Hand-over after the visit to the care-home group

They need a mobile patient lift hoist: a wheeled floor crane that moves a person in a sling between bed, chair and floor. One carer works it and needs a hand free for the person. We expect to sell 3,000 a year at a middle price.

**Lifting**
- Safe working load 180 kg; no lasting set at 1.5 times that.
- It takes their four-loop slings, with left and right loops about 500 mm apart. Loops go on at 550 mm above the floor or lower, and rise to at least 1,700 mm.
- The hanging person can be turned all the way round.
- With the full load at any height, it stands on a 5 degree slope in any direction.

**Getting about**
- Beds leave 125 mm free underneath.
- Doorways are 800 mm wide.
- Round armchairs they want at least 850 mm clear between the front wheels. The carer sets this without bending down, with no more than 300 N.
- A 100 N sideways knock on a leg must not move it.

**Power and safety**
- No mains lead in use; a dozen full lifts on one charge.
- There must be an emergency stop, a way to lower the person with no power, and another if the hand control fails.
- Wards are wet-cleaned, so the electrics must be splash-proof to IPX4.

**Storage**
- It folds without tools to 1,450 mm long and 700 mm high, for a van.
- Two people lift it in: 50 kg at most.

Our shop saws, laser-cuts, folds, bends, turns, mills, presses and welds steel and aluminium, and has its own paint line. Regular suppliers do castings, forgings, extrusions, plating, plastic and rubber moulding, springs, sewing, electronics and drive units.

**Design reasoning**

**What 180 kg asks of a crane on wheels**

The load is 180 × 9.81 = 1,766 N, and 2,649 N at proof. The load must hang inside the wheels at every height, and also on a slope. The frame must be low in front, narrow for doors and wide round chairs. These needs pull against each other, so the layout comes before the sections.

**Legs that open, because fixed ones can't pass the door**

Fixed legs with 850 mm between their front wheels are already wider than the 800 mm doorway. So each leg turns on an upright pivot, 290 mm from the middle, and swings out 14.5 degrees. The front castor stems then stand 527 mm out. Even with the wheels turned inward, about 875 mm stays clear after play.

A second motor could spread the legs, but a pedal is enough. If each front wheel resists with 40 N, 948 mm from its pivot, the legs need 76 N·m together. They turn 14.5 degrees while the crank turns 37, so the crank needs about 30 N·m. When the crank starts to move, the raised tread's inner edge is 132 mm out, so the foot pushes with about 230 N.

Pedal and crank share one axle. One tie rod starts above it and one below, so both pull the legs' short tails inward. A sprung pin locks the crank at both ends of its swing. The pedal's first 7 degrees cam the pin out; then the pedal takes the crank along. The pin's nose is straight, so a push on a leg can't cam it out. A 100 N knock puts up to 1.2 kN in a tie rod and 0.6 kN on the pin, or 8 MPa in its 10 mm nose.

**A mast that leans back**

The boom reaches 955 mm from pivot to hook. On an upright mast over the same hinge, the level boom would hang the load 886 mm ahead of the cross member. With the legs open the front wheels can touch the floor at 888 mm. On a 5 degree slope the load would then hang outside them, with only the hoist's own weight to hold it.

Leaning the mast back 13 degrees puts the pivot 301 mm behind the cross member, and the furthest reach falls to 654 mm. Facing downhill, the load line moves to 780 mm, still 108 mm inside. Sideways, the raised hook at 2,128 mm shifts it 186 mm, against 260 mm to the wheels with the legs shut. Facing uphill, its line stays 125 mm ahead of the cross member, well inside the rear wheels.

**A bent boom for a low pick-up**

A hand pump would cost the carer a hand for every lift: 1,766 N over 1.45 m is 2.6 kJ. I take an electric actuator, 600 mm between its eyes when shut, with 350 mm stroke.

A straight boom with the actuator's eye 85 mm below it, on the same foot, would swing from 17 degrees below level to 82 above. Its loops would stop at about 910 mm. Two bends let the boom pass over the eye instead, and the hook line swings from 48 degrees below level to 50 above. The loops go from about 470 to 1,920 mm.

Thrust peaks near 7.65 kN, where the load hangs 829 mm out and the actuator's lever is 191 mm. At proof that is 11.5 kN, plus about 0.2 for the boom and bar themselves, so the unit is rated 12 kN.

**Steel sections**

All frame pieces are S355, yield 355 MPa.

- **Boom:** box tube 50 × 30 × 4. Ahead of the lugs the load acts on a 749 mm lever: 1.32 kN·m on 6,590 mm³ gives 200 MPa, and 301 at proof.
- **Mast:** box tube 50 × 40 × 4. Below the actuator bracket, 1.33 kN·m gives 160 MPa, and 241 at proof.
- **Legs:** box tube 60 × 30 × 3. The pivot boss cuts a 22.3 mm hole in a 30 mm wide face, so 4 mm doublers are welded round it above and below. With a 2 mm wall I estimate 225 MPa there, and 338 at proof against 355: too little to hang a person on. The 3 mm wall adds 2.3 kg for the pair and raises the section modulus through the boss, doublers counted, from 4,120 to 5,020 mm³. That gives 185 MPa, and 277 at proof.
- **Cross member:** box tube 90 × 50 × 5, with its ends milled into forks. Their walls are also the legs' stops.
- **Spreader bar:** round tube 28 × 3. Half the load at 264 mm gives 175 MPa in the middle.

**Folding without tools**

The mast hinges in a folded socket that runs down through the cross member. A locking pin 147 mm below the hinge carries 1.28 kN·m as 8.7 kN. If someone forgets it, a sprung catch has latched by itself. Its 10 mm pin then sees 10.8 kN, or 138 MPa in shear.

To fold, the carer unpins the actuator from the boom and clips it to the mast. The spreader bar is parked in a fork below the actuator's foot and strapped. The mast goes forward, and the locking pin holds it there through a second hole.

**Hook, swivel and sling**

A snap hook swings on a pin in the boom's slotted tip, so the bar hangs plumb. Below it a headed pin turns on a bronze washer inside a barrel, which gives full rotation. The wire hooks curl back over the bar to keep the loops on.

**Power on the mast**

Two 12 V, 2.9 Ah lead-acid blocks and the boards sit in a moulded case behind the mast. A sponge strip seals its seam, and membranes let air in and battery gas out. The stop button is on the case's side. A sunk button lowers the boom if the handset fails, and a red lever on the actuator lowers it without power. The handset has two keys on a silicone hood.

**Making 3,000 a year**

- **Tubes** are sawn, bent and drilled from stock sections. Each bent tube keeps to one radius, with its holes in the straights.
- **Brackets, socket, pedal and crank** are laser-cut, and some of them folded, which needs one thickness per piece and holes away from the folds.
- **Bosses and most pins** are turned. Bush seats and the crank's two holes for its sprung pin are reamed after welding, because the heat moves them.
- **Weldments** are jigged, MIG-welded and powder-coated with bores and threads masked. The spreader bar is TIG-welded and chromed, and its pad is foamed on.
- **Housings** are injection-moulded in flame-retardant PC-ABS, with drafted walls; slides core only the side openings.

Bought complete: actuator, castors, ball joints, bushes, snap hook, catch, batteries, switches, connectors and fasteners.

**Order of assembly**

1. Pin the legs into the forks and screw on the castors.
2. Fit the detent and pedal, then the crank with its tie rods, and set the legs square.
3. Fit the mast, hinge screw, locking pin and catch.
4. Clip the snap hook into the boom, then fit boom and actuator.
5. Close the control unit on the bench, screw it on, and plug in motor and handset.
6. Hang the spreader bar and load-test.

**Check against the brief**

- **180 kg, no set at 1.5 times:** boom (301 MPa), mast (241), bar (262) and legs stay below the yield of 355. The legs' 277 MPa at proof is only an estimate, at a welded boss; to be tested. Cross member, mast socket, castor brackets, sling hooks, swivel, lugs and pivots still have to be worked out, and the snap hook needs its maker's rated load.
- **Loops about 500 mm apart:** met, 528 mm.
- **Loop heights:** met, about 470 mm (550 at most) and 1,920 mm (1,700 at least).
- **Full turn of the person:** the bar turns fully at every height. Near both ends of the lift it hangs closer to the mast, little over 300 mm ahead of the cross member, and a person's knees may touch the actuator; to be tested. If they do, boom and legs must grow.
- **5 degree slope:** met against tipping, for a load hanging still. Whether the two braked rear castors keep it from rolling is to be tested: facing downhill, they may carry only a tenth of the load. Should they slide, the front castors need brakes too.
- **Under beds:** met; ahead of the cross member the legs are 117 mm high at most, over the doublers, and the beds leave 125. The cross member itself, at 128 mm, stays outside.
- **Doorway:** met, about 770 mm over the brake tabs with the rear castors turned outward.
- **850 mm between front wheels:** met, about 875 mm.
- **Pedal under 300 N:** about 230 N, plus friction from the detent; to be tested.
- **100 N knock:** the lock holds by calculation. Holes 1.5 mm wider than the pin's nose would let a leg's front end shift by about 5 mm, so the crank's two holes are reamed to 10.1 mm for the 10 mm nose. With the pin's play in its barrel, 0.25 mm is left each way, 60 mm from the crank's axle. The legs turn 0.39 times as far as the crank, so 948 mm out that is about 1.5 mm, less than the 1.9 mm that the leg itself springs under 100 N. Whether the pin still drops in by itself, and the leg then stands still, is to be tested.
- **A dozen lifts:** they need 31 kJ at the hook, from 250 kJ nominal in the batteries, with no mains lead; to be tested.
- **Stop and two ways down:** met, by the stop button, the red lever and the sunk button.
- **IPX4:** to be tested; the actuator's specification doesn't name it yet, and must.
- **Folded size:** met, about 1,325 × 600 mm of 1,450 × 700, without tools.
- **Mass:** met, about 44.5 kg of 50, added up from the parts.
- **A hand free:** met; the handset takes one hand, the pedal a foot.
- **Middle price:** not costed; parts and labour have to be added up before release.

design.py (build123d, millimetres) builds the pieces and their assembly, and ends with product, the parts list, where each made piece names the folder of its shop programs. Its other words: bodies: what moves as one, the first standing still; joins: how the copies of a body hold; joints: a tree, each at 0 in the pose drawn; stops: copies that meet at the end of a range; loops: pins that close a linkage; followers: pushed along until they touch; rolls: how it runs on the floor; springs: their two ends; cables: drawn only; order: each copy with the way it comes from, and how far; show: about six seconds of the product at work; set: formed after fitting; along: threaded on before the wire is fixed; bends: pressed aside as the other moves; limbs: a latch, tab or flap that bends as part of its piece; carries: the load of its use; yearly: how many are made in a year; spec: the ratings, loads, sizes and flows of such a product; turn: leaves its place by turning. Part 1 of 3:

FILE: design.py
"""Mobile patient hoist, 180 kg: pedal-spread legs, folding mast, boom on a 24 V actuator, swivelling spreader bar."""
import math
from itertools import accumulate

from build123d import *


def sin(angle):
    return math.sin(math.radians(angle))


def cos(angle):
    return math.cos(math.radians(angle))


def tan(angle):
    return math.tan(math.radians(angle))


def slant(length, angle):
    """A step in the hoist's middle plane, rising at that angle."""
    return Vector(length * cos(angle), 0, length * sin(angle))


# Stock and fits
CROSS_TUBE = dict(w=50, h=90, wall=5, r=7)
LEG_TUBE = dict(w=30, h=60, wall=3, r=3.5)
MAST_TUBE = dict(w=50, h=40, wall=4, r=5)
BOOM_TUBE = dict(w=50, h=30, wall=4, r=5)
THIN_PLATE, PLATE, THICK_PLATE, FOLD_R = 4, 5, 10, 4
PIVOT_D, END_PLAY, WELD_GAP, EDGE = 16, 1, 0.3, 0.5
JOURNAL = PIVOT_D - 0.1
BUSH_D, BUSH_L, FLANGE_D, FLANGE_T = 18, 12, 24, 1  # ISO 3547 flanged bush
GROOVE_D, GROOVE_W, CLIP_T, PIN_END = 12, 1.35, 1.3, 3  # DIN 6799 clip
BOSS_D, HUB_D, HUB_L, TAPPED_D, TAPPED_L = 22, 28, 24, 19, 14
BOSS_SEAT, HUB_SEAT, TAPPED_SEAT = (d + WELD_GAP for d in (BOSS_D, HUB_D, TAPPED_D))

# Base
BASE_Z, LEG_Y = 83, 290
LEG_FRONT, LEG_REAR, MITRE = 855, -61, 45
SPREAD = 14.5  # swing of each leg
CROSS_BACK, CROSS_TOP = -CROSS_TUBE["w"] / 2, BASE_Z + CROSS_TUBE["h"] / 2
CROSS_IN, FORK_GAP, FORK_R, STOP_GAP = CROSS_TUBE["h"] - 2 * CROSS_TUBE["wall"], 74, 9, 0.7
SHUT_STOP = LEG_Y - LEG_TUBE["w"] / 2 - STOP_GAP
OPEN_STOP = LEG_Y - LEG_TUBE["w"] / 2 / cos(SPREAD) + CROSS_BACK * tan(SPREAD) - STOP_GAP
BULKHEAD_Y = 258
DOUBLER_BACK, DOUBLER_SHOULDER, DOUBLER_TIP, DOUBLER_TONGUE = -19, 17, 45, 22
LEG_BOSS_L = CROSS_IN - 2 * FLANGE_T - END_PLAY
LEG_PIN_GRIP, LEG_PIN_HEAD = CROSS_TUBE["h"] + 0.7, 2.5

# Castors
WHEEL_R, WHEEL_W, WHEEL_GAP, TYRE, TRAIL = 50, 18, 30, 10, 30
FRONT_X, FRONT_H, REAR_X, REAR_H = 948, 103, -198, 118
STEM_D, STEM_WASHER, BRACKET_NOSE, BRACKET_R = 10, 2, 24, 12  # M10 x 12 stems
FRONT_RUNS, REAR_RUNS = (  # a bracket's underside: from the stem to the corner, and from there down the leg's mitre
    (overhang - THICK_PLATE / sin(MITRE) - (height - BASE_Z) / tan(MITRE),
     (height - BASE_Z + LEG_TUBE["h"] / 2) / sin(MITRE) + THICK_PLATE / tan(MITRE))
    for overhang, height in ((FRONT_X - LEG_FRONT, FRONT_H), (LEG_REAR - REAR_X, REAR_H)))
BRAKE_AT, BRAKE_TRAVEL = Vector(-26, 0, 106), 20

# Pedal and linkage: the pedal's first degrees lift the detent pin out of the crank; then it takes the crank along
PEDAL_X, PEDAL_Z, PEDAL_TILT = -62, 76, 22
TREAD_IN, TREAD_OUT, TREAD_TOP, TREAD_DEPTH, TREAD_R = 160, 214, 88, 40, 8
PEDAL_BORE, PEDAL_BUSH_D, PEDAL_FLANGE_T, LOST_MOTION = 20, 23, 1.5, 7
CRANK_X, CRANK_TILT = PEDAL_X - PLATE - PEDAL_FLANGE_T - FLANGE_T, PEDAL_TILT - LOST_MOTION / 2
PEDAL_JOURNAL, AXLE_SPIGOT, AXLE_GRIP = PEDAL_BORE - 0.1, 4, CROSS_BACK - CRANK_X + HUB_L + FLANGE_T
AXLE_STEP = CROSS_BACK - CRANK_X - FLANGE_T - END_PLAY / 2
AXLE_COLLAR = AXLE_STEP - HUB_L - 2 * PEDAL_FLANGE_T
BALL_D, BALL_RISE, SOCKET_L, ROD_D = 16, 16, 35, 10  # DIN 71802 angle joint M10
TIE_L, TIE_THREAD, TIE_HOLE, TIE_X, TIE_Z, ARM_REACH = 208, 25, 4, -92, 54, 32
ARM_TURN = 5  # a form CS joint tilts 15 degrees each way, so the leg arms are set against the legs' swing
TAIL_SHUT, TAIL_OPEN = (Vector(0, LEG_Y) + Vector(TIE_X, -ARM_REACH).rotate(Axis.Z, a) for a in (0, SPREAD))
CRANK = (TAIL_SHUT.Y**2 - TAIL_OPEN.Y**2 - (TAIL_OPEN.X - TIE_X) ** 2) / (2 * sin(CRANK_TILT) * (TAIL_SHUT.Y + TAIL_OPEN.Y))
DETENT_R, DETENT_NOSE, DETENT_SEAT, DETENT_L, DETENT_BITE = 60, 10, 21, 25, 3.5
BARREL_BORE, BARREL_GAP, BARREL_FLOOR = 22, 2, 3
SPRING = dict(wire=2, outer=20, active_coils=4.5, free_length=30, fitted_length=23, ends="closed")
DETENT_D, DETENT_TIP, BARREL_DEPTH = BARREL_BORE - 0.2, CRANK_X - PEDAL_X - DETENT_BITE, DETENT_L + SPRING["fitted_length"] - BARREL_GAP

# Mast: heights run along it from its hinge
HINGE, LEAN, MAST_FOOT, MAST_TOP = Vector(-69, 0, 324), 13, -164, 1032
MAST_FACE, MAST_SIDE = MAST_TUBE["w"] / 2, MAST_TUBE["h"] / 2
MAST_PIN_D, LOCK_AT, KNOB_D, KNOB_L = 12, -147, 22, 28
SOCKET_IN, SOCKET_WEB, SOCKET_BACK = 41, MAST_FACE + 0.6, -27
SOCKET_SIDE, SOCKET_FOLD = SOCKET_IN / 2 + PLATE, SOCKET_WEB - FOLD_R - 1
SOCKET_TOE, NOTCH_W = 2, 2 * SOCKET_SIDE + WELD_GAP  # the socket runs down through the cross member, and is welded to all four walls
WEB_FOOT = (HINGE.X + (SOCKET_WEB + PLATE) * cos(LEAN) + CROSS_BACK + CROSS_TUBE["wall"]) / sin(LEAN)
NOTCH_FRONT = HINGE.X + (SOCKET_WEB + PLATE) / cos(LEAN) + (HINGE.Z - CROSS_TOP + CROSS_TUBE["wall"]) * tan(LEAN)
LOCK_D, LOCK_GRIP, LOCK_L, LOCK_HOLE = MAST_PIN_D - 0.3, 2 * SOCKET_SIDE + 2, 62, 2.8
MAST_PINS, FOLDED_AT = [(0, 0), (0, LOCK_AT)], (13, -31)  # folded, the pin goes in at FOLDED_AT, behind the socket's cheeks
CATCH_AT, CATCH_D, CATCH_HOLE, CATCH_REACH, CATCH_RAMP, CATCH_TRAVEL = (-8, -118), 10, 11.5, 5, 30, 6  # index plunger
CATCH_THREAD, CATCH_BOSS_D, CATCH_BOSS_L = 16, 25, 12  # M16 x 1.5
HEAD_H, HEAD_WEB, BOLT_HOLE = 65, 24, MAST_PIN_D + 0.2
HEAD_IN = BOOM_TUBE["h"] + 2 * FLANGE_T + END_PLAY
HANDLE_D, HANDLE_WALL, HANDLE_R = 28, 1.5, 56
HANDLE_AT, HANDLE_TILT, HANDLE_SIDE, HANDLE_RISE, HANDLE_TIP = 670, 23.5, 220, 307, 90
CLIP_AT, HANDSET_AT, CASE_AT, MOUNT_D = 850, 808, 503, 4
STRAP_AT, STRAP_W, STRAP_T = 175, 20, 1.5

# Boom and actuator
BOOM_R, BOOM_TAIL = 180, 16
BOOM_RUNS = [(325, 45), (438, 13.5), (310, -22)]  # length and slope, corner to corner
HOOK_PIN_D, HOOK_PIN_BACK = 10, 15
BOSS_BEVEL = BOSS_SEAT + 4  # the welds of the pivot's boss fill these countersinks, and are dressed flush
SLOT, SLOT_BACK = dict(w=52, h=10, r=4), 20
LUG_EYE, FOOT_EYE = (215, -85), (108, 317)  # along and across the boom; ahead of and up the mast
EYE_D, LUG_GAP, FOOT_GAP = 10, 18, 35  # the swivel barrel passes between the mast brackets
CLIP_BORE, CLIP_REACH = 43, 28.5
SHUT_LENGTH, STROKE = 600, 350  # between the eyes
RAM_D, RAM_L, GUIDE_D, GUIDE_TOP, RELEASE_STEM = 32, 470, 41, 563, (-25, -18, 170)

# Snap hook, swivel and spreader bar
SNAP_WIRE, SNAP_SMALL, SNAP_BIG, SNAP_CENTRES = 9, 10.6, 18, 52.4  # DIN 5299 C, 9 x 90
SNAP_FLARE, SNAP_SAG = math.degrees(math.asin((SNAP_BIG - SNAP_SMALL) / SNAP_CENTRES)), SNAP_SMALL - (SNAP_WIRE + HOOK_PIN_D) / 2 - 0.1
GATE_AT, GATE_OPEN = 14, 35
GATE_L = SNAP_CENTRES * cos(SNAP_FLARE) - GATE_AT - 0.5
SWIVEL_D, SWIVEL_L, SWIVEL_BORE, SWIVEL_LIP = 32, 53, 25, 8
SHANK_D, SHANK_TOP, RING_HOLE, RING_T, RING_ROOT, RING_Z = 20, 26, 11, 10, 2, 13
SHANK_HEAD_D, SHANK_HEAD, THRUST_T, STUB_FOOT = 24.5, 7, 1.5, 8
SHANK, STUB_D, SHANK_FOOT = SHANK_D - 0.2, SWIVEL_BORE - 0.2, -SWIVEL_LIP - THRUST_T - SHANK_HEAD
CROSS_PIN_WIRE, CROSS_PIN_D, CROSS_PIN_HEAD = 8, 8.2, 11  # riveting swells it to fill its hole
CROSS_PIN_Z, SWIVEL_Z = 40, 78  # heights above the bar's centre line
STUB_TOP = SWIVEL_Z + SHANK_FOOT - END_PLAY
BAR_D, BAR_WALL, BAR_R, BAR_ARC, BAR_END = 28, 3, 950, 13, 75
PAD_D = 47
HOOK_D, HOOK_R, HOOK_CHAMFER, HOOK_BACK = 10, 14, 2, 20
HOOK_BASE, HOOK_ARM, HOOK_TIP, HOOK_SLOPE, HOOK_LEAN = 72, 40, 16, 36, 9

# Both housings: a shallow back has a sponge strip in a groove of its rim, and the other half's tongue presses into it
SPLIT, WALL, SEAM, DRAFT, ROOT_R = 6, 2.5, 0.6, 1.5, 0.8
RIM, GROOVE, GASKET_H, SQUEEZE = 4.6, (1.2, 3.4), 3, 1
PILOT, SCREW_HOLE, SCREW_BOSS, WELL_WALL, SEAL_T = 2.3, 3.2, 6, 1.5, 0.5  # for 2.9 tapping screws

# Control unit: x runs up the mast, z away from it
CASE_L, CASE_W, CASE_R = CASE_PLAN = 470, 96, 16
CROWN_X, CROWN_Z, CROWN_R, LID_EDGE, CREASE = 70, 91, 1200, 12, 24
EAR_X, EAR_W, STAND_OFF = 248, 30, 1.5  # two ears hold it to the mast
CASE_SCREWS = [(x, y) for x in (-213, -50, 218) for y in (-32, 32)]
STOP_X, STOP_Z, RECESS, PORT_Z, PORT_Y = -68, 39, 0.6, 27, 22
SOCKET_D, SOCKET_TAIL, SOCKET_NOSE, PLUG_END = 12, 10, 12, 36  # M12 screw-locking connectors
BUTTON_X, BUTTON_Z, LAMP_X, LAMP_Z, LAMP_Y, PIPE_D = -60, 76, -190, 57, 4, 4  # on the floors of two wells in the lid
VENT_D, TOP_VENT_X, LOW_VENT = 20, 218.5, -10
BATTERY, BATTERY_X, BATTERY_Z = (99, 79, 56), (16, 143), 6  # 12 V 2.9 Ah blocks, both with tabs and valves up
GAP_X, BATTERY_TOP, CLAMP = sum(BATTERY_X) / 2, BATTERY_Z + BATTERY[2], (160, 20, 2)
BOARD_L, BOARD_W, BOARD_T, BOARD_X, BOARD_Z = 110, 76, 1.6, -125, 11
BOARD_SCREWS = [(x, y) for x in (-50, 50) for y in (-33, 33)]
PLUGS = {"J1": (48, -22, 5.08), "J2": (-48, -20, -5.08), "J3": (-49, 19, -2.5), "J4": (-49, -3, -2.5),
         "J5": (-38, 22, 2.5), "J6": (48, 1, 5.08)}  # pin 1 and pitch
CHARGER_L, CHARGER_W, CHARGER_X, CHARGER_SCREWS = 44, 42, -205, [(-18, -17), (18, 14)]  # it fits one way only
CHARGER_PLUGS = {"J7": (-1, -14, -2.5), "J8": (-14, 9, -2.5)}

# Handset
HANDSET_L, HANDSET_W, HANDSET_R, HANDSET_T, HANDSET_EDGE = 132, 54, 10, 20, 4
HANDSET_PLAN = HANDSET_L, HANDSET_W, HANDSET_R
KEY_R, KEY_RISE, KEY_TILT, KEYS = 12, 1.5, 5, [(47, 0), (22, 180)]  # each key's place, and the way that it points
HANDSET_SCREWS = [(x, y) for x in (-48, 48) for y in (-16, 16)]
KEYBOARD_L, KEYBOARD_W, KEYBOARD_Z, KEYBOARD_PLUG = 120, 42, 9.4, (-36, 0)
KEYPAD_H, KEYPAD_SQUEEZE, PIP_Z = HANDSET_T - WALL - KEYBOARD_Z - BOARD_T, 0.8, 5.3  # over 5 mm switches
MAGNET_D, MAGNET_T = 25, 3
SLEEVE_HOLE, SLEEVE_Z, SLEEVE_L = 7, 11.5, 36

# Frames
X, Y, Z = Vector(1, 0, 0), Vector(0, 1, 0), Vector(0, 0, 1)
SIDES, ON_FLOOR = (-1, 1), (Align.CENTER, Align.CENTER, Align.MIN)
MAST = Pos(HINGE) * Rot(0, -LEAN, 0)
PIVOT = HINGE + slant(MAST_TOP, 90 + LEAN) + Z * HEAD_H
BOOM_CORNERS = list(accumulate(slant(*run) for run in BOOM_RUNS))
ROOT = Rot(0, -BOOM_RUNS[0][1], 0)
TIP = Pos(BOOM_CORNERS[-1]) * Rot(0, -BOOM_RUNS[-1][1], 0)


def point(frame, x=0, y=0, z=0):
    return (frame * Pos(x, y, z)).position


def outward(side, y=0):
    """A frame at that distance to one side, with its z pointing further out."""
    return Pos(0, side * y, 0) * Rot(-90 * side, 0, 0)


FLIP = Rot(180, 0, 0)
LEGS = [Pos(0, side * LEG_Y, BASE_Z) for side in SIDES]
FRONT_CASTORS, REAR_CASTORS = ([Pos(x, side * LEG_Y, 0) for side in SIDES] for x in (FRONT_X, REAR_X))
CASTORS = FRONT_CASTORS + REAR_CASTORS
ACROSS = Plane.YZ.location
PEDAL = Pos(PEDAL_X - PLATE, 0, PEDAL_Z) * ACROSS * Rot(0, 0, -PEDAL_TILT)
CRANK_PLATE = Pos(CRANK_X - PLATE, 0, PEDAL_Z) * ACROSS * Rot(0, 0, -CRANK_TILT)
CRANK_PINS = [CRANK_PLATE * Pos(0, side * CRANK) for side in SIDES]
AXLE = Pos(CROSS_BACK, 0, PEDAL_Z) * Rot(0, -90, 0)
DETENT = Pos(PEDAL_X, 0, PEDAL_Z + DETENT_R) * ACROSS
TIES = [(point(CRANK_PLATE, 0, side * CRANK, -BALL_RISE), Vector(TIE_X, side * TAIL_SHUT.Y, TIE_Z)) for side in SIDES]
INNER_ENDS = [Plane(a, x_dir=(b - a).cross(X).cross(b - a), z_dir=b - a).location for a, b in TIES]
OUTER_ENDS = [end * Pos(0, 0, (b - a).length) * FLIP for end, (a, b) in zip(INNER_ENDS, TIES)]
ARMS = [Pos(b) * Rot(0, 0, -side * ARM_TURN) for side, (a, b) in zip(SIDES, TIES)]
CATCH = Pos(CATCH_AT[0], 0, CATCH_AT[1]) * outward(1, SOCKET_IN / 2)
LOCK = MAST * Pos(0, -SOCKET_SIDE, LOCK_AT) * outward(1) * Rot(0, 0, 120)
CLIP = MAST * Pos(MAST_FACE, 0, CLIP_AT) * Rot(0, 90, 0)
STRAP = MAST * Plane((0, MAST_SIDE, STRAP_AT), x_dir=Z, z_dir=Y).location
MAST_MOUNTS = [((MAST_FACE, 0, CLIP_AT), -X), ((0, MAST_SIDE, STRAP_AT), -Y),
               *[((-MAST_FACE, 0, CASE_AT + side * EAR_X), X) for side in SIDES]]  # tapped M4
HANDLES = [Plane(point(MAST, z=HANDLE_AT), x_dir=Y * side, z_dir=slant(side, -HANDLE_TILT)).location for side in SIDES]
FOOT_PIN = point(MAST, FOOT_EYE[0], 0, FOOT_EYE[1])
LUG_PIN = PIVOT + point(ROOT, LUG_EYE[0], 0, LUG_EYE[1])
LENGTH = (LUG_PIN - FOOT_PIN).length
ACTUATOR = Plane(FOOT_PIN, x_dir=Y.cross(LUG_PIN - FOOT_PIN), z_dir=LUG_PIN - FOOT_PIN).location
BAIL = Pos(LUG_PIN) * outward(1, -LUG_GAP / 2 - PLATE) * Rot(0, 0, 50)
HOOK_PIN = PIVOT + point(TIP, -HOOK_PIN_BACK)
HOOK = Pos(HOOK_PIN - Z * SNAP_SAG) * Rot(0, 0, 180)
GATE = Pos(slant(SNAP_SMALL, SNAP_FLARE) + slant(GATE_AT, SNAP_FLARE - 90)) * Rot(0, 180 - SNAP_FLARE, 0)
RING_DROP = SNAP_CENTRES + math.sqrt((SNAP_BIG - SNAP_WIRE / 2) ** 2 - (RING_T / 2) ** 2) + RING_HOLE / 2
SWIVEL = Pos(point(HOOK, z=-RING_DROP - RING_Z))
BAR = SWIVEL * Pos(0, 0, -SWIVEL_Z)
BAR_ENDS = [Rot(0, 0, turn) * Pos(0, 0, -BAR_R) * Rot(-BAR_ARC, 0, 0) * Pos(0, BAR_END, BAR_R) for turn in (180, 0)]
HOOK_SEATS = [end * Pos(0, -HOOK_BACK, -BAR_D / 2) for end in BAR_ENDS]
CASE = MAST * Pos(-MAST_FACE - STAND_OFF, 0, CASE_AT) * Rot(0, -90, 0)
EARS = [Pos(side * EAR_X, 0, WALL - STAND_OFF) for side in SIDES]
FLANK = Pos(0, -CASE_W / 2, SPLIT) * Rot(90 - DRAFT, 0, 0) * Pos(0, -SPLIT, -RECESS)
STOP = FLANK * Pos(STOP_X, STOP_Z)
PORTS = [Pos(-CASE_L / 2, y, SPLIT) * Rot(0, DRAFT - 90, 0) * Pos(PORT_Z - SPLIT, 0, 0) for y in (-PORT_Y, PORT_Y, 0)]
BUTTON, LAMPS = Pos(BUTTON_X, 0, BUTTON_Z), [Pos(LAMP_X, side * LAMP_Y, LAMP_Z) for side in SIDES]
VENTS = [Pos(CROWN_X, 0, CROWN_Z - CROWN_R) * Rot(0, LOW_VENT, 0) * Pos(0, 0, CROWN_R - WALL - 0.05) * FLIP, Pos(TOP_VENT_X, 0, WALL)]
BATTERIES = [CASE * Pos(x, 0, BATTERY_Z) for x in BATTERY_X]
BOARD, CHARGER = (CASE * Pos(x, 0, BOARD_Z) for x in (BOARD_X, CHARGER_X))
BOARD_SEATS = [(at + x, y, BOARD_Z) for at, screws in ((BOARD_X, BOARD_SCREWS), (CHARGER_X, CHARGER_SCREWS)) for x, y in screws]
HANDSET = MAST * Plane((0, -MAST_SIDE, HANDSET_AT), x_dir=Z, z_dir=-Y).location
KEYBOARD = HANDSET * Pos(0, 0, KEYBOARD_Z)
SLEEVE = HANDSET * Pos(-HANDSET_L / 2, 0, SPLIT) * Rot(0, DRAFT - 90, 0) * Pos(SLEEVE_Z - SPLIT, 0, 0)


# Shared features
def box_section(w, h, wall, r):
    with BuildSketch() as section:
        RectangleRounded(w, h, r)
        RectangleRounded(w - 2 * wall, h - 2 * wall, r - wall, mode=Mode.SUBTRACT)
    return section.sketch


def turned(*outline):
    """A round piece from its (radius, z) outline."""
    with BuildPart() as piece:
        with BuildSketch(Plane.XZ):
            Polygon(*outline, align=None)
        revolve(axis=Axis.Z)
    return piece.part


def ring(outside, bore, length):
    return turned((bore / 2, 0), (outside / 2, 0), (outside / 2, length), (bore / 2, length))


def bent(path, d, wall=0):
    """Rod or tube along a centre line."""
    with BuildPart() as piece:
        with BuildSketch(Plane(path @ 0, z_dir=path % 0)):
            Circle(d / 2)
            if wall:
                Circle(d / 2 - wall, mode=Mode.SUBTRACT)
        sweep(path=path)
    return piece.part


def channel(cheek, web, gap, t, top):
    """A folded U along z: two cheeks of that outline, gap apart, and a web that has its inner face at x = web and ends at z = top."""
    with BuildPart() as piece:
        with BuildSketch(Plane.XY.offset(top)):
            with Locations((web - 100, 0)):
                add(box_section(200 + 2 * t, gap + 2 * t, t, FOLD_R + t))
        extrude(amount=-300)
        with Locations([(0, side * (gap + t) / 2, top) for side in SIDES]):
            Box(100, t, 100, align=ON_FLOOR)
        extrude(Plane.XZ * cheek, gap, both=True, mode=Mode.INTERSECT)
    return piece.part


def cross_hole(d, x=0, z=0):
    return Solid.make_cylinder(d / 2, 200, Plane((x, -100, z), z_dir=Y))

# Base
def make_cross_member():
    with BuildPart() as piece:
        extrude(Plane.XZ * box_section(**CROSS_TUBE), LEG_Y + 30, both=True)
        with BuildSketch():
            SlotCenterToCenter(2 * LEG_Y, CROSS_TUBE["w"], rotation=90)
        extrude(amount=CROSS_TUBE["h"], both=True, mode=Mode.INTERSECT)
        for stop, way in ((SHUT_STOP, 1), (OPEN_STOP, -1)):  # what is left of the walls stiffens the tongues
            with BuildSketch(Plane.YZ):
                with GridLocations(2 * stop + 80, 0, 2, 1):
                    RectangleRounded(80, FORK_GAP, FORK_R)
            extrude(amount=way * CROSS_TUBE["w"], mode=Mode.SUBTRACT)
        with GridLocations(0, 2 * LEG_Y, 1, 2):
            Hole(PIVOT_D / 2)
        with BuildSketch():
            with Locations((NOTCH_FRONT, 0)):
                RectangleRounded(80, NOTCH_W, FORK_R, align=(Align.MAX, Align.CENTER))
        extrude(amount=CROSS_TUBE["h"], both=True, mode=Mode.SUBTRACT)
    return piece.part


def make_bulkhead():
    """Closes the cross member behind each fork, and keeps it square under the leg's twist."""
    with BuildPart() as piece:
        with BuildSketch():
            RectangleRounded(CROSS_TUBE["w"] - 2 * CROSS_TUBE["wall"] - WELD_GAP, CROSS_IN - WELD_GAP, 5)
        extrude(amount=PLATE)
    return piece.part

def socket_cheek():
    """It ends level with the cross member's underside."""
    fold, front = SOCKET_FOLD, SOCKET_WEB + PLATE
    toe, heel = ((x, (CROSS_TOP - CROSS_TUBE["h"] - HINGE.Z - x * sin(LEAN)) / cos(LEAN)) for x in (SOCKET_TOE, SOCKET_BACK))
    with BuildSketch() as cheek:
        Polygon((front, -SOCKET_WEB), (fold, -SOCKET_WEB), (fold, 17), (-20, 17), (SOCKET_BACK, -SOCKET_WEB),
                heel, toe, (fold, WEB_FOOT), (front, WEB_FOOT), align=None)
        fillet(cheek.vertices().group_by(Axis.Y)[-1], 8)
    return cheek.sketch


def make_mast_socket():
    with BuildPart() as piece:
        add(channel(socket_cheek(), SOCKET_WEB, SOCKET_IN, PLATE, -SOCKET_WEB))
        add(CATCH * Solid.make_cylinder((CATCH_BOSS_D + WELD_GAP) / 2, PLATE), mode=Mode.SUBTRACT)
        add([cross_hole(MAST_PIN_D, *at) for at in MAST_PINS], mode=Mode.SUBTRACT)
    return piece.part


def make_axle_plate():
    """Closes the socket's back, and carries the pedal's axle and the detent."""
    with BuildPart() as piece:
        with BuildSketch():
            with Locations((DETENT_R / 2 - 3, 0)):
                RectangleRounded(DETENT_R + 46, SOCKET_IN - WELD_GAP, 2)
            Circle((JOURNAL + WELD_GAP) / 2, mode=Mode.SUBTRACT)
            with Locations((DETENT_R, 0)):
                Circle(HUB_SEAT / 2, mode=Mode.SUBTRACT)
        extrude(amount=-PLATE)
    return piece.part


def make_leg():
    with BuildPart() as piece:
        extrude(Plane.YZ * box_section(**LEG_TUBE), FRONT_X, both=True)
        split(bisect_by=Plane(X * LEG_FRONT, z_dir=slant(1, 180 - MITRE)))
        split(bisect_by=Plane(X * LEG_REAR, z_dir=slant(1, MITRE)))
        Hole(BOSS_SEAT / 2)
    return piece.part


def make_leg_doubler():
    """Makes good what the boss's hole takes from the leg; its narrow tongue passes the fork's corners."""
    side, tongue = LEG_TUBE["w"] / 2, DOUBLER_TONGUE / 2
    half = [(DOUBLER_BACK, side), (DOUBLER_SHOULDER, side), (DOUBLER_SHOULDER + side - tongue, tongue), (DOUBLER_TIP, tongue)]
    with BuildPart() as piece:
        with BuildSketch() as outline:
            Polygon(*[(x, -y) for x, y in half], *reversed(half), align=None)
            fillet(outline.vertices().group_by(Axis.X)[0], side - 1)
            fillet(outline.vertices().group_by(Axis.X)[-1], tongue - 1)
            Circle(BOSS_SEAT / 2, mode=Mode.SUBTRACT)
        extrude(amount=THIN_PLATE)
    return piece.part


def castor_bracket(reach, drop):
    width = LEG_TUBE["w"]
    with BuildPart() as piece:
        with BuildLine():
            FilletPolyline(X * BRACKET_NOSE, X * -reach, X * -reach - slant(drop, MITRE), radius=BRACKET_R)
        with BuildSketch(Plane.YZ.offset(BRACKET_NOSE)):
            Rectangle(width, THICK_PLATE, align=(Align.CENTER, Align.MIN))
        sweep()
        fillet(piece.edges().filter_by(Axis.Z).group_by(Axis.X)[-1], width / 2 - 1)
        Hole(STEM_D / 2)
    return piece.part


def make_front_bracket():
    return castor_bracket(*FRONT_RUNS)


def make_rear_bracket():
    return castor_bracket(*REAR_RUNS)


def make_leg_arm():
    root = (ARM_REACH - LEG_TUBE["w"] / 2 + BALL_RISE * sin(ARM_TURN)) / cos(ARM_TURN)
    with BuildPart() as piece:
        with BuildSketch() as outline:
            Polygon((-11, -13), (11, -13), (root, 20), (root, 54), (4, 54), (-11, 4), align=None)
            fillet(outline.vertices().filter_by_position(Axis.X, -root, root - 1), 8)
            Circle(ROD_D / 2, mode=Mode.SUBTRACT)
        extrude(amount=THICK_PLATE / 2, both=True)
    return piece.part


def boss(outside, bore, length):
    with BuildPart() as piece:
        add(ring(outside, bore, length))
        chamfer(piece.edges().filter_by(GeomType.CIRCLE), EDGE)
    return piece.part


def make_leg_boss():
    return boss(BOSS_D, BUSH_D, LEG_BOSS_L)


def make_catch_boss():
    return boss(CATCH_BOSS_D, CATCH_THREAD, CATCH_BOSS_L)


def clip_end(grip):
    """The outline of a pivot's end, with the groove for its E-clip."""
    r, groove, back = JOURNAL / 2, GROOVE_D / 2, grip + GROOVE_W
    return (r, grip), (groove, grip), (groove, back), (r, back), (r, back + PIN_END - 1), (r - 1, back + PIN_END), (0, back + PIN_END)


def leg_pin_outline():
    head = BOSS_D / 2
    return (0, -LEG_PIN_HEAD), (head - 1, -LEG_PIN_HEAD), (head, 1 - LEG_PIN_HEAD), (head, 0), (JOURNAL / 2, 0), *clip_end(LEG_PIN_GRIP)


def make_leg_pin():
    return turned(*leg_pin_outline())


# Pedal and linkage
def pedal_web():
    fold = TREAD_TOP - PLATE - FOLD_R
    half = [(12, -52), (30, -31), (203, 53), (194, 66), (TREAD_OUT, 68), (TREAD_OUT, fold), (TREAD_IN, fold), (115, 48), (107, 64), (47, 64), (27, 73)]
    with BuildSketch() as web:
        Polygon(*half, *[(-x, y) for x, y in reversed(half)], align=None)
        fillet(web.vertices().filter_by_position(Axis.Y, -fold, fold - 1), 3)
    return web.sketch


def pedal_holes():
    """The crank's bosses have their lost motion in the two windows; the detent's cone rides on the slot, and sinks in at its ends."""
    with BuildSketch() as holes:
        Circle(HUB_SEAT / 2)
        with GridLocations(0, 2 * CRANK, 1, 2):
            Circle(TAPPED_D / 2 + CRANK * sin(LOST_MOTION / 2))
        SlotArc(Edge.make_circle(DETENT_R, start_angle=90 - PEDAL_TILT, end_angle=90 + PEDAL_TILT), DETENT_NOSE + 1)
        with PolarLocations(DETENT_R, 2, 90 - PEDAL_TILT, 2 * PEDAL_TILT, endpoint=True):
            Circle(DETENT_SEAT / 2)
    return holes.sketch


def make_pedal():
    under = TREAD_TOP - PLATE
    with BuildPart() as piece:
        with BuildLine(Plane.YZ.offset(TREAD_IN)):
            fold = JernArc((under - FOLD_R, 0), (1, 0), FOLD_R, -90)
            Line((under, -FOLD_R), (under, PLATE - TREAD_DEPTH))
        with BuildSketch(Plane.XZ.offset(FOLD_R - under)):
            with Locations((TREAD_IN, 0)):
                Rectangle(TREAD_OUT - TREAD_IN, PLATE, align=Align.MIN)
        sweep()
        fillet(piece.edges().filter_by(Axis.Y).group_by(Axis.Z)[0], TREAD_R)
        mirror(about=Plane.YZ)
        extrude(pedal_web(), PLATE)
        extrude(pedal_holes(), PLATE, mode=Mode.SUBTRACT)
    return piece.part


def make_pedal_hub():
    return boss(HUB_D, PEDAL_BUSH_D, HUB_L)


def make_crank():
    """Works both tie rods; the detent pin locks it by one hole with the legs shut, by the other with them spread."""
    with BuildPart() as piece:
        with BuildSketch() as outline:
            Polygon((-20, -CRANK - 14), (20, -CRANK - 14), (34, DETENT_R + 10), (-34, DETENT_R + 10), align=None)
            fillet(outline.vertices(), 12)
            Circle(BOSS_SEAT / 2, mode=Mode.SUBTRACT)
            with GridLocations(0, 2 * CRANK, 1, 2):
                Circle(TAPPED_SEAT / 2, mode=Mode.SUBTRACT)
            with PolarLocations(DETENT_R, 2, 90 - CRANK_TILT, 2 * CRANK_TILT, endpoint=True):
                Circle((DETENT_NOSE + 0.1) / 2, mode=Mode.SUBTRACT)  # reamed: play here lets the legs' front ends swing
        extrude(amount=PLATE)
    return piece.part


def make_crank_hub():
    return boss(BOSS_D, BUSH_D, HUB_L)


def make_tapped_boss():
    return boss(TAPPED_D, ROD_D, TAPPED_L)


def make_pedal_axle():
    r, step, collar = JOURNAL / 2, PEDAL_JOURNAL / 2, HUB_D / 2
    return turned((0, -AXLE_SPIGOT), (r - EDGE, -AXLE_SPIGOT), (r, EDGE - AXLE_SPIGOT), (r, 0), (collar, 0), (collar, AXLE_COLLAR),
                  (step, AXLE_COLLAR), (step, AXLE_STEP - EDGE), (step - EDGE, AXLE_STEP), (r, AXLE_STEP), *clip_end(AXLE_GRIP))


def make_detent_barrel():
    r, bore, length = HUB_D / 2, BARREL_BORE / 2, BARREL_DEPTH + BARREL_FLOOR
    return turned((0, BARREL_DEPTH), (bore, BARREL_DEPTH), (bore, 0), (r - EDGE, 0), (r, EDGE), (r, length), (0, length))


def detent_outline():
    """A straight nose for the crank, and a 45 degree cone that meets the pedal's face at z = 0."""
    nose, r, seat = DETENT_NOSE / 2, DETENT_D / 2, DETENT_SEAT / 2
    return (nose - EDGE, DETENT_TIP), (nose, DETENT_TIP + EDGE), (nose, nose - seat), (r, r - seat), (r, DETENT_L)


def make_detent_pin():
    return turned((0, DETENT_TIP), *detent_outline(), (0, DETENT_L))


def make_detent_spring():
    return ring(SPRING["outer"], SPRING["outer"] - 2 * SPRING["wire"], SPRING["fitted_length"])


def make_tie_rod():
    with BuildPart() as piece:
        Cylinder(ROD_D / 2, TIE_L)
        chamfer(piece.edges().filter_by(GeomType.CIRCLE), 1)
        add(cross_hole(TIE_HOLE), mode=Mode.SUBTRACT)  # a tommy bar turns the rod to set the leg square
    return piece.part


# Mast
def make_mast():
    with BuildPart() as piece:
        extrude(Plane.XY.offset(MAST_FOOT) * box_section(**MAST_TUBE), MAST_TOP - MAST_FOOT + 20)
        split(bisect_by=Plane(Z * MAST_TOP, z_dir=slant(-1, 90 - LEAN)))
        add([cross_hole(MAST_PIN_D, *at) for at in (*MAST_PINS, FOLDED_AT)], mode=Mode.SUBTRACT)
        add(CATCH * Solid.make_cylinder(CATCH_HOLE / 2, SOCKET_SIDE, Plane.YX), mode=Mode.SUBTRACT)
        add([Solid.make_cylinder(MOUNT_D / 2, MAST_SIDE, Plane(at, z_dir=way)) for at, way in MAST_MOUNTS], mode=Mode.SUBTRACT)
    return piece.part


def head_cheek():
    """Round about the boom's pivot; the web lies toward +x, and ends below the boom's tail."""
    fold = MAST_FACE - THIN_PLATE - FOLD_R - 2
    with BuildSketch() as cheek:
        Polygon((-MAST_FACE, 0), (-MAST_FACE, -HEAD_H), (MAST_FACE, -HEAD_H), (MAST_FACE, -HEAD_WEB), (fold, -HEAD_WEB), (fold, 0), align=None)
        Circle(MAST_FACE)
    return cheek.sketch


def make_mast_head():
    with BuildPart() as piece:
        add(channel(head_cheek(), MAST_FACE - THIN_PLATE, HEAD_IN, THIN_PLATE, -HEAD_WEB))
        add(cross_hole(BOLT_HOLE), mode=Mode.SUBTRACT)
    return piece.part


def make_mast_bracket():
    """Carries the actuator's foot; the fork below parks the spreader bar."""
    x, y = FOOT_EYE
    root, prong = MAST_FACE - 0.6, MAST_FACE + PAD_D + 1  # it stands on the mast's round corner; the pad passes the prong
    with BuildPart() as piece:
        with BuildSketch() as outline:
            Polygon((root, 134), (50, 147), (prong + 2, 133), (prong, 101), (85, 101), (103, 139), (60, 180), (60, 254),
                    (x + 15, y - 7), (x + 13, y + 13), (x - 8, y + 13), (x - 20, y + 2), (root, y + 7), align=None)
            fillet(outline.vertices().filter_by_position(Axis.X, MAST_FACE, 200), 5)
            with Locations(FOOT_EYE):
                Circle(EYE_D / 2, mode=Mode.SUBTRACT)
        extrude(amount=THIN_PLATE / 2, both=True)
    return piece.part


def handle_path():
    with BuildLine() as path:
        FilletPolyline((MAST_SIDE, 0), (HANDLE_SIDE, 0), (HANDLE_SIDE, HANDLE_RISE), (HANDLE_TIP, HANDLE_RISE), radius=HANDLE_R)
    return path.wire()


def make_handle():
    return bent(handle_path(), HANDLE_D, HANDLE_WALL)


def make_locking_pin():
    r, knob = LOCK_D / 2, KNOB_D / 2
    with BuildPart() as piece:
        add(turned((0, -KNOB_L), (knob - 2, -KNOB_L), (knob, 2 - KNOB_L), (knob, 0), (r, 0), (r, LOCK_L - 3), (r - 1.5, LOCK_L), (0, LOCK_L)))
        add(cross_hole(LOCK_HOLE, z=LOCK_GRIP), mode=Mode.SUBTRACT)
    return piece.part


# Boom
def boom_path():
    with BuildLine() as path:
        FilletPolyline(point(ROOT, -BOOM_TAIL), *BOOM_CORNERS, radius=BOOM_R)
    return path.wire()


def make_boom():
    with BuildPart() as piece:
        sweep(ROOT * Pos(-BOOM_TAIL, 0, 0) * Rot(0, 90, 0) * box_section(**BOOM_TUBE), boom_path())
        with BuildSketch(TIP):  # the snap hook swings in this slot
            with Locations((-SLOT_BACK, 0)):
                RectangleRounded(*SLOT.values())
        extrude(amount=BOOM_TUBE["w"], both=True, mode=Mode.SUBTRACT)
        add(TIP * cross_hole(HOOK_PIN_D + WELD_GAP, -HOOK_PIN_BACK), mode=Mode.SUBTRACT)
        with Locations([outward(side, BOOM_TUBE["h"] / 2) for side in SIDES]):
            CounterSinkHole(BOSS_SEAT / 2, BOSS_BEVEL / 2, BOOM_TUBE["h"] / 2, 90)
    return piece.part


def make_boom_boss():
    return boss(BOSS_D, BUSH_D, BOOM_TUBE["h"])


def make_boom_lug():
    x, y = LUG_EYE
    root = -BOOM_TUBE["w"] / 2
    with BuildPart() as piece:
        with BuildSketch() as outline:
            Polygon((x - 22, root), (x - 15, y - 15), (x + 11, y - 15), (x + 42, root), align=None)
            fillet(outline.vertices().group_by(Axis.Y)[0], 14)
            with Locations(LUG_EYE):
                Circle(EYE_D / 2, mode=Mode.SUBTRACT)
        extrude(amount=PLATE / 2, both=True)
    return piece.part


def make_hook_pin():
    with BuildPart() as piece:
        Cylinder(HOOK_PIN_D / 2, BOOM_TUBE["h"])
        chamfer(piece.edges().filter_by(GeomType.CIRCLE), EDGE)
    return piece.part


def make_boom_sleeve():
    with BuildPart() as piece:
        add(ring(JOURNAL, BOLT_HOLE, HEAD_IN))
        chamfer(piece.edges().filter_by(GeomType.CIRCLE).group_by(SortBy.RADIUS)[-1], EDGE)
    return piece.part


# Spreader bar
def make_swivel_eye():
    r, head, seat = SHANK / 2, SHANK_HEAD_D / 2, SHANK_FOOT + SHANK_HEAD
    with BuildPart() as piece:
        add(turned((0, SHANK_FOOT), (head, SHANK_FOOT), (head, seat), (r, seat), (r, SHANK_TOP - 3), (r - 3, SHANK_TOP), (0, SHANK_TOP)))
        with Locations([(side * (RING_T + SHANK_D) / 2, 0, RING_ROOT) for side in SIDES]):
            Box(SHANK_D, SHANK_D, SHANK_TOP, align=ON_FLOOR, mode=Mode.SUBTRACT)
        with Locations(Pos(0, 0, RING_Z) * ACROSS):
            Hole(RING_HOLE / 2)
    return piece.part


def rivet_hole():
    """Through the barrel, and countersunk at both ends."""
    r, end = CROSS_PIN_D / 2, SWIVEL_D / 2
    neck = end + r - CROSS_PIN_HEAD / 2
    return turned((0, -neck - 3), (r + 3, -neck - 3), (r, -neck), (r, neck), (r + 3, neck + 3), (0, neck + 3))


def make_cross_pin():
    """Solid, and riveted flush with the barrel at both ends."""
    with BuildPart() as piece:
        add(rivet_hole())
        add(cross_hole(SWIVEL_D), mode=Mode.INTERSECT)
    return piece.part


def make_swivel_barrel():
    r, bore, neck = SWIVEL_D / 2, SWIVEL_BORE / 2, SHANK_D / 2
    with BuildPart() as piece:
        add(turned((neck, 0), (neck, -SWIVEL_LIP), (bore, -SWIVEL_LIP), (bore, -SWIVEL_L),
                   (r - EDGE, -SWIVEL_L), (r, EDGE - SWIVEL_L), (r, -2), (r - 2, 0)))
        add(Pos(0, 0, CROSS_PIN_Z - SWIVEL_Z) * outward(1) * rivet_hole(), mode=Mode.SUBTRACT)
    return piece.part


def make_thrust_washer():
    return ring(STUB_D, SHANK_D, THRUST_T)


def make_bar_stub():
    r = STUB_D / 2
    with BuildPart() as piece:
        add(turned((0, STUB_FOOT), (r, STUB_FOOT), (r, STUB_TOP - 1), (r - 1, STUB_TOP), (0, STUB_TOP)))
        add([cross_hole(BAR_D), cross_hole(CROSS_PIN_D, z=CROSS_PIN_Z)], mode=Mode.SUBTRACT)
    return piece.part


def bar_arc():
    near, far = (point(end, y=-BAR_END) for end in BAR_ENDS)
    return Edge.make_three_point_arc(near, (0, 0, 0), far)


def bar_path():
    with BuildLine() as path:
        add(bar_arc())
        for end in BAR_ENDS:
            Line(point(end, y=-BAR_END), end.position)
    return path.wire()


def make_spreader_tube():
    with BuildPart() as piece:
        add(bent(bar_path(), BAR_D, BAR_WALL))
        with Locations([seat * ACROSS for seat in HOOK_SEATS]):
            Cylinder(HOOK_D / 2, BAR_D, mode=Mode.SUBTRACT)
    return piece.part

def make_bar_pad():
    with BuildPart() as piece:
        add(bent(bar_arc(), PAD_D, (PAD_D - BAR_D) / 2))
        with Locations((0, 0, STUB_FOOT)):
            Cylinder(STUB_D / 2, PAD_D, align=ON_FLOOR, mode=Mode.SUBTRACT)
    return piece.part


def hook_path():
    """Both ends curl back over the bar and pass each other, so that a sling's loop can't slip out."""
    with BuildLine() as horn:
        curl = JernArc((HOOK_BASE / 2, 0), (1, 0), HOOK_R, 180 - HOOK_SLOPE)
        arm = PolarLine(curl @ 1, HOOK_ARM, 180 - HOOK_SLOPE)
        knee = JernArc(arm @ 1, arm % 1, HOOK_R, HOOK_SLOPE)
        PolarLine(knee @ 1, HOOK_TIP, 180)
    with BuildLine() as path:
        Line((-HOOK_BASE / 2, 0), (HOOK_BASE / 2, 0))
        add([Rot(0, 0, turn) * Rot(90 - HOOK_LEAN, 0, 0) * horn.wire() for turn in (0, 180)])
    return path.wire()


def make_sling_hook():
    with BuildPart() as piece:
        add(bent(hook_path(), HOOK_D))
        chamfer(piece.faces().filter_by(GeomType.PLANE).edges(), HOOK_CHAMFER)
    return piece.part


# Control unit and handset
def tray(length, width, corner, depth, edge, inset=0):
    """A drafted body from its rim at z = 0 down to its floor; with an inset, the room inside it."""
    with BuildPart() as body:
        with BuildSketch():
            RectangleRounded(length - 2 * inset, width - 2 * inset, corner - inset)
        extrude(amount=depth - inset, taper=DRAFT)
        fillet(body.edges().group_by(Axis.Z)[-1], edge - inset)
    return FLIP * body.part

def band(length, width, corner, insets, low, high):
    """A ring along a rim, between two insets and two heights."""
    with BuildPart() as piece:
        with BuildSketch(Plane.XY.offset(low)):
            for inset, mode in zip(insets, (Mode.ADD, Mode.SUBTRACT)):
                RectangleRounded(length - 2 * inset, width - 2 * inset, corner - inset, mode=mode)
        extrude(amount=high - low)
    return piece.part


def gasket(plan):
    """At its free height, half way between the groove's floor and the tongue."""
    top = SPLIT - SQUEEZE / 2
    return band(*plan, (GROOVE[0] + 0.1, GROOVE[1] - 0.1), top - GASKET_H, top)


def tongue(plan):
    return band(*plan, (GROOVE[0] + 0.2, WALL), SPLIT - SQUEEZE, SPLIT + SEAM)


def back_body(plan, inset=0):
    return Pos(0, 0, SPLIT) * tray(*plan, SPLIT, 3, inset)


def back_shell(plan):
    with BuildPart() as shell:
        add(back_body(plan))
        add(Pos(0, 0, SPLIT) * tray(*plan, SPLIT - WALL + RIM, RIM + EDGE, RIM), mode=Mode.SUBTRACT)
        add(band(*plan, GROOVE, SPLIT - GASKET_H, SPLIT), mode=Mode.SUBTRACT)
    return shell.part


def post(x, y, root, tip, d, draft=1.0):
    """A drafted boss or core pin, d across at its tip."""
    height = abs(tip - root)
    return Solid.make_cone(d / 2 + height * tan(draft), d / 2, height, Plane((x, y, root), z_dir=Z * (tip - root)))


def roots(piece, *spot):
    """The edges where posts and ribs stand on the floor nearest that spot."""
    return min(piece.faces(), key=lambda face: face.distance_to(spot)).inner_wires().edges()


def well_top(x):
    """The screw wells of the back meet the lid's short bosses here."""
    return round(CROWN_Z - (x - CROWN_X) ** 2 / (2 * CROWN_R)) - 12


def case_wells(grow=0):
    """The screws' wells, and the hollow under the battery clamp's boss; grown by a wall, the posts round them."""
    wells = [(x, y, well_top(x)) for x, y in CASE_SCREWS] + [(GAP_X, 0, BATTERY_TOP - 8.5)]
    return [post(x, y, grow / 2, top - WELL_WALL + grow, 11 + 2 * grow) for x, y, top in wells]


def ears(inset=0, root=0):
    """A small tray beyond each end of the back; its root runs on under the back's floor."""
    return [Pos(side * (EAR_X - root / 2), 0, SPLIT) * tray(EAR_W + root, EAR_W, 6, SPLIT + STAND_OFF, 3, inset) for side in SIDES]


def vent_slots(vent):
    """Air goes in low in the lid; the batteries' gas leaves at the top of the back. A membrane covers each."""
    with BuildPart() as slots:
        with BuildSketch():
            with Locations((vent.position.X, 0)), GridLocations(4, 0, 3, 1):
                SlotOverall(10, 2, rotation=90)
        extrude(amount=CROWN_Z)
    return slots.part


def make_case_back():
    with BuildPart() as lugs:
        add(ears(root=8))
        add([*ears(WALL), back_body(CASE_PLAN, 1)], mode=Mode.SUBTRACT)
    with BuildPart() as piece:
        add([back_shell(CASE_PLAN), lugs.part])
        for grow, taper, mode in ((4.2, 0.5, Mode.ADD), (0.6, -0.5, Mode.SUBTRACT)):  # a fence round each battery
            with BuildSketch(Plane.XY.offset(WALL)):
                with Locations([(x, 0) for x in BATTERY_X]):
                    RectangleRounded(BATTERY[0] + grow, BATTERY[1] + grow, 1 + grow / 2)
            extrude(amount=18, taper=taper, mode=mode)
        bosses = [*BOARD_SEATS, (GAP_X, 0, BATTERY_TOP)]
        add(case_wells(WELL_WALL) + [post(x, y, top - 10, top, SCREW_BOSS) for x, y, top in bosses])
        add(case_wells(), mode=Mode.SUBTRACT)
        fillet(roots(piece, BOARD_X, 0, WALL), ROOT_R)
        with Locations(bosses):
            Hole(PILOT / 2, 8.5)
        with Locations(CASE_SCREWS):
            Hole(SCREW_HOLE / 2 + 0.2)
        with Locations(EARS):
            Hole(MOUNT_D / 2 + 0.8)
        add(vent_slots(VENTS[1]), mode=Mode.SUBTRACT)
    return piece.part


def make_battery_clamp():
    """Keeps both batteries on their pads while the lid is off."""
    with BuildPart() as piece:
        with BuildSketch():
            RectangleRounded(*CLAMP[:2], 4)
            Circle(SCREW_HOLE / 2, mode=Mode.SUBTRACT)
        extrude(amount=CLAMP[2])
    return piece.part


def lid_body(inset=0):
    with BuildPart() as body:
        with BuildSketch(Plane.XY.offset(SPLIT)):
            RectangleRounded(CASE_L - 2 * inset, CASE_W - 2 * inset, CASE_R - inset)
        extrude(amount=CROWN_Z, taper=DRAFT)
        add(cross_hole(2 * (CROWN_R - inset), CROWN_X, CROWN_Z - CROWN_R).rotate(Axis((CROWN_X, 0, CROWN_Z - CROWN_R), Y), 90), mode=Mode.INTERSECT)
        fillet(body.faces().sort_by(Axis.Z)[-1].edges(), LID_EDGE - inset)
    return body.part


def lid_wells(grow=0):
    """The lowering button lies deep in one, where nobody leans on it, and the charger's two lamps in the other."""
    return [post(x, 0, CROWN_Z, floor - grow, 18 + 2 * grow) for x, floor in ((BUTTON_X, BUTTON_Z), (LAMP_X, LAMP_Z))]


def lid_ports():
    """The stop switch's hole in the side; the motor's, the handset's and the charging socket's in the lower end."""
    holes = zip([STOP, *PORTS], (16.3, SOCKET_D + 0.3, SOCKET_D + 0.3, 8.3), (-Y, -X, -X, -X))
    return [Solid.make_cylinder(d / 2, 60, Plane(at.position - way * 4, z_dir=way)) for at, d, way in holes]


def stop_dish():
    with BuildPart() as dish:
        with BuildSketch(STOP):
            Ellipse(39, 19)
        extrude(amount=56, dir=-Y)
    return dish.part


def flank_steps():
    """Each flank steps in along a line that follows the crown."""
    with BuildPart() as steps:
        with BuildSketch(FLANK):
            Rectangle(CASE_L, CROWN_Z, align=(Align.CENTER, Align.MIN))
            with Locations((CROWN_X, CROWN_Z - CROWN_R)):
                Circle(CROWN_R - CREASE, mode=Mode.SUBTRACT)
        extrude(amount=2 * RECESS)
        mirror(about=Plane.XZ)
    return steps.part


def make_case_lid():
    with BuildPart() as room:
        add(lid_body(WALL))
        add([post(x, y, CROWN_Z, well_top(x), SCREW_BOSS) for x, y in CASE_SCREWS] + lid_wells(WALL), mode=Mode.SUBTRACT)
        with BuildSketch(Plane.XY.offset(BATTERY_TOP)):  # ribs that steady the batteries' outer ends
            with Locations([(x + side * 30, 0) for x, side in zip(BATTERY_X, SIDES)]), GridLocations(20, 0, 2, 1):
                Rectangle(1.2, 24)
        extrude(amount=30, taper=-0.6, mode=Mode.SUBTRACT)
    with BuildPart() as piece:
        add(lid_body())
        add(room.part, mode=Mode.SUBTRACT)
        fillet(roots(piece, CROWN_X, 0, CROWN_Z - WALL), ROOT_R)
        split(bisect_by=Plane.XY.offset(SPLIT + SEAM))
        add(tongue(CASE_PLAN))
        add([*lid_ports(), *lid_wells(), stop_dish(), flank_steps(), vent_slots(VENTS[0])], mode=Mode.SUBTRACT)
        with Locations([(x, y, well_top(x)) for x, y in CASE_SCREWS]):
            Hole(PILOT / 2, 9)
        with Locations(BUTTON):
            Hole(4.15)
        with Locations(LAMPS):
            Hole(PIPE_D / 2 + 0.05)
    return piece.part


def front_body(inset=0):
    return Pos(0, 0, SPLIT) * FLIP * tray(*HANDSET_PLAN, HANDSET_T - SPLIT, HANDSET_EDGE, inset)


def cable_hole():
    return Solid.make_cylinder(SLEEVE_HOLE / 2, 50, Plane((4 - HANDSET_L / 2, 0, SLEEVE_Z), z_dir=-X))


def handset_wells(grow=0):
    """The screws' wells and the magnet's pocket; grown by a wall, the posts round them."""
    wells = [(*screw, KEYBOARD_Z - WELL_WALL, 6.3) for screw in HANDSET_SCREWS] + [(0, 0, MAGNET_T, MAGNET_D + 0.2)]
    return [post(x, y, grow / 2, depth + grow, d + 2 * grow) for x, y, depth, d in wells]


def make_handset_back():
    with BuildPart() as piece:
        add(back_shell(HANDSET_PLAN))
        add(handset_wells(WELL_WALL))
        fillet(roots(piece, -30, 0, WALL), ROOT_R)
        add(handset_wells(), mode=Mode.SUBTRACT)
        with Locations(HANDSET_SCREWS):
            Hole(SCREW_HOLE / 2)
    return piece.part


def key_outlines(grow=0):
    with BuildSketch() as keys:
        for x, turn in KEYS:
            with Locations((x, 0)):
                RegularPolygon(KEY_R + 2 * grow, 3, rotation=turn)
        fillet(keys.vertices(), 2 + grow)
    return keys.sketch


def make_handset_front():
    board = KEYBOARD_Z + BOARD_T
    with BuildPart() as piece:
        add(front_body())
        add(front_body(WALL), mode=Mode.SUBTRACT)
        split(bisect_by=Plane.XY.offset(SPLIT + SEAM))
        add(tongue(HANDSET_PLAN))
        add([post(x, y, HANDSET_T - 1, board, SCREW_BOSS) for x, y in HANDSET_SCREWS])
        fillet(roots(piece, 0, 0, HANDSET_T - WALL), ROOT_R)
        with Locations([(x, y, board) for x, y in HANDSET_SCREWS]):
            Hole(PILOT / 2, 6.5)
        for grow, depth in ((2.5, RECESS), (0.5, WALL)):
            extrude(Plane.XY.offset(HANDSET_T) * key_outlines(grow), -depth, mode=Mode.SUBTRACT)
        add(cable_hole(), mode=Mode.SUBTRACT)
    return piece.part


def keypad_body(inset=0):
    with BuildPart() as body:
        with BuildSketch(Plane.XY.offset(-KEYPAD_SQUEEZE)):
            with Locations(((KEYS[0][0] + KEYS[1][0]) / 2, 0)):
                RectangleRounded(50 - 3 * inset, 24 - 3 * inset, 4 - 1.5 * inset)
        extrude(amount=KEYPAD_H + KEYPAD_SQUEEZE - inset)
    return body.part


def make_keypad():
    """A hood over the two switches, squeezed between board and front to seal the keys' holes; a pip under each key meets its switch."""
    with BuildPart() as piece:
        add(keypad_body())
        add(keypad_body(1), mode=Mode.SUBTRACT)
        extrude(Plane.XY.offset(KEYPAD_H) * key_outlines(), WALL + KEY_RISE)
        add([post(x, 0, KEYPAD_H, PIP_Z, 4) for x, turn in KEYS])
    return piece.part


def circuit_board(length, width, screws):
    with BuildPart() as piece:
        with BuildSketch():
            RectangleRounded(length, width, 4)
            with Locations(screws):
                Circle(SCREW_HOLE / 2, mode=Mode.SUBTRACT)
        extrude(amount=BOARD_T)
    return piece.part


def make_control_board():
    return circuit_board(BOARD_L, BOARD_W, BOARD_SCREWS)


def make_charger_board():
    return circuit_board(CHARGER_L, CHARGER_W, CHARGER_SCREWS)


def make_handset_board():
    return circuit_board(KEYBOARD_L, KEYBOARD_W, HANDSET_SCREWS)


# Bought units
def make_castor_stem():
    with BuildPart() as piece:
        add(turned((0, -40), (8, -40), (8, -STEM_WASHER), (STEM_D / 2, -STEM_WASHER), (STEM_D / 2, THICK_PLATE), (0, THICK_PLATE)))
        add(Pos(0, 0, -STEM_WASHER) * FLIP * hexagon(22, 4))
    return piece.part


def castor_body(height):
    with BuildPart() as piece:
        add(turned((0, 26), (20, 26), (20, height - STEM_WASHER - 4), (0, height - STEM_WASHER - 4)))
        with BuildSketch(Plane.XZ):
            with Locations((-TRAIL, WHEEL_R)):
                Circle(WHEEL_R - 3)
        extrude(amount=WHEEL_GAP / 2, both=True)
        split(bisect_by=Plane.XY.offset(26))
        with BuildSketch(*[Pos(-TRAIL, 0, WHEEL_R) * outward(side, WHEEL_GAP / 2 - 0.3) for side in SIDES]):
            Circle(WHEEL_R + 1.5)
        extrude(amount=WHEEL_W, mode=Mode.SUBTRACT)
        add(cross_hole(10.1, -TRAIL, WHEEL_R), mode=Mode.SUBTRACT)
        with Locations((0, 0, height)):
            Hole(8.05, 41)
    return piece.part


def make_front_castor():
    return castor_body(FRONT_H)


def make_rear_castor():
    with BuildPart() as piece:
        add(castor_body(REAR_H))
        with Locations(BRAKE_AT + X * 3):
            Box(16, 10, 14)
        add(cross_hole(4.1, BRAKE_AT.X, BRAKE_AT.Z), mode=Mode.SUBTRACT)
    return piece.part
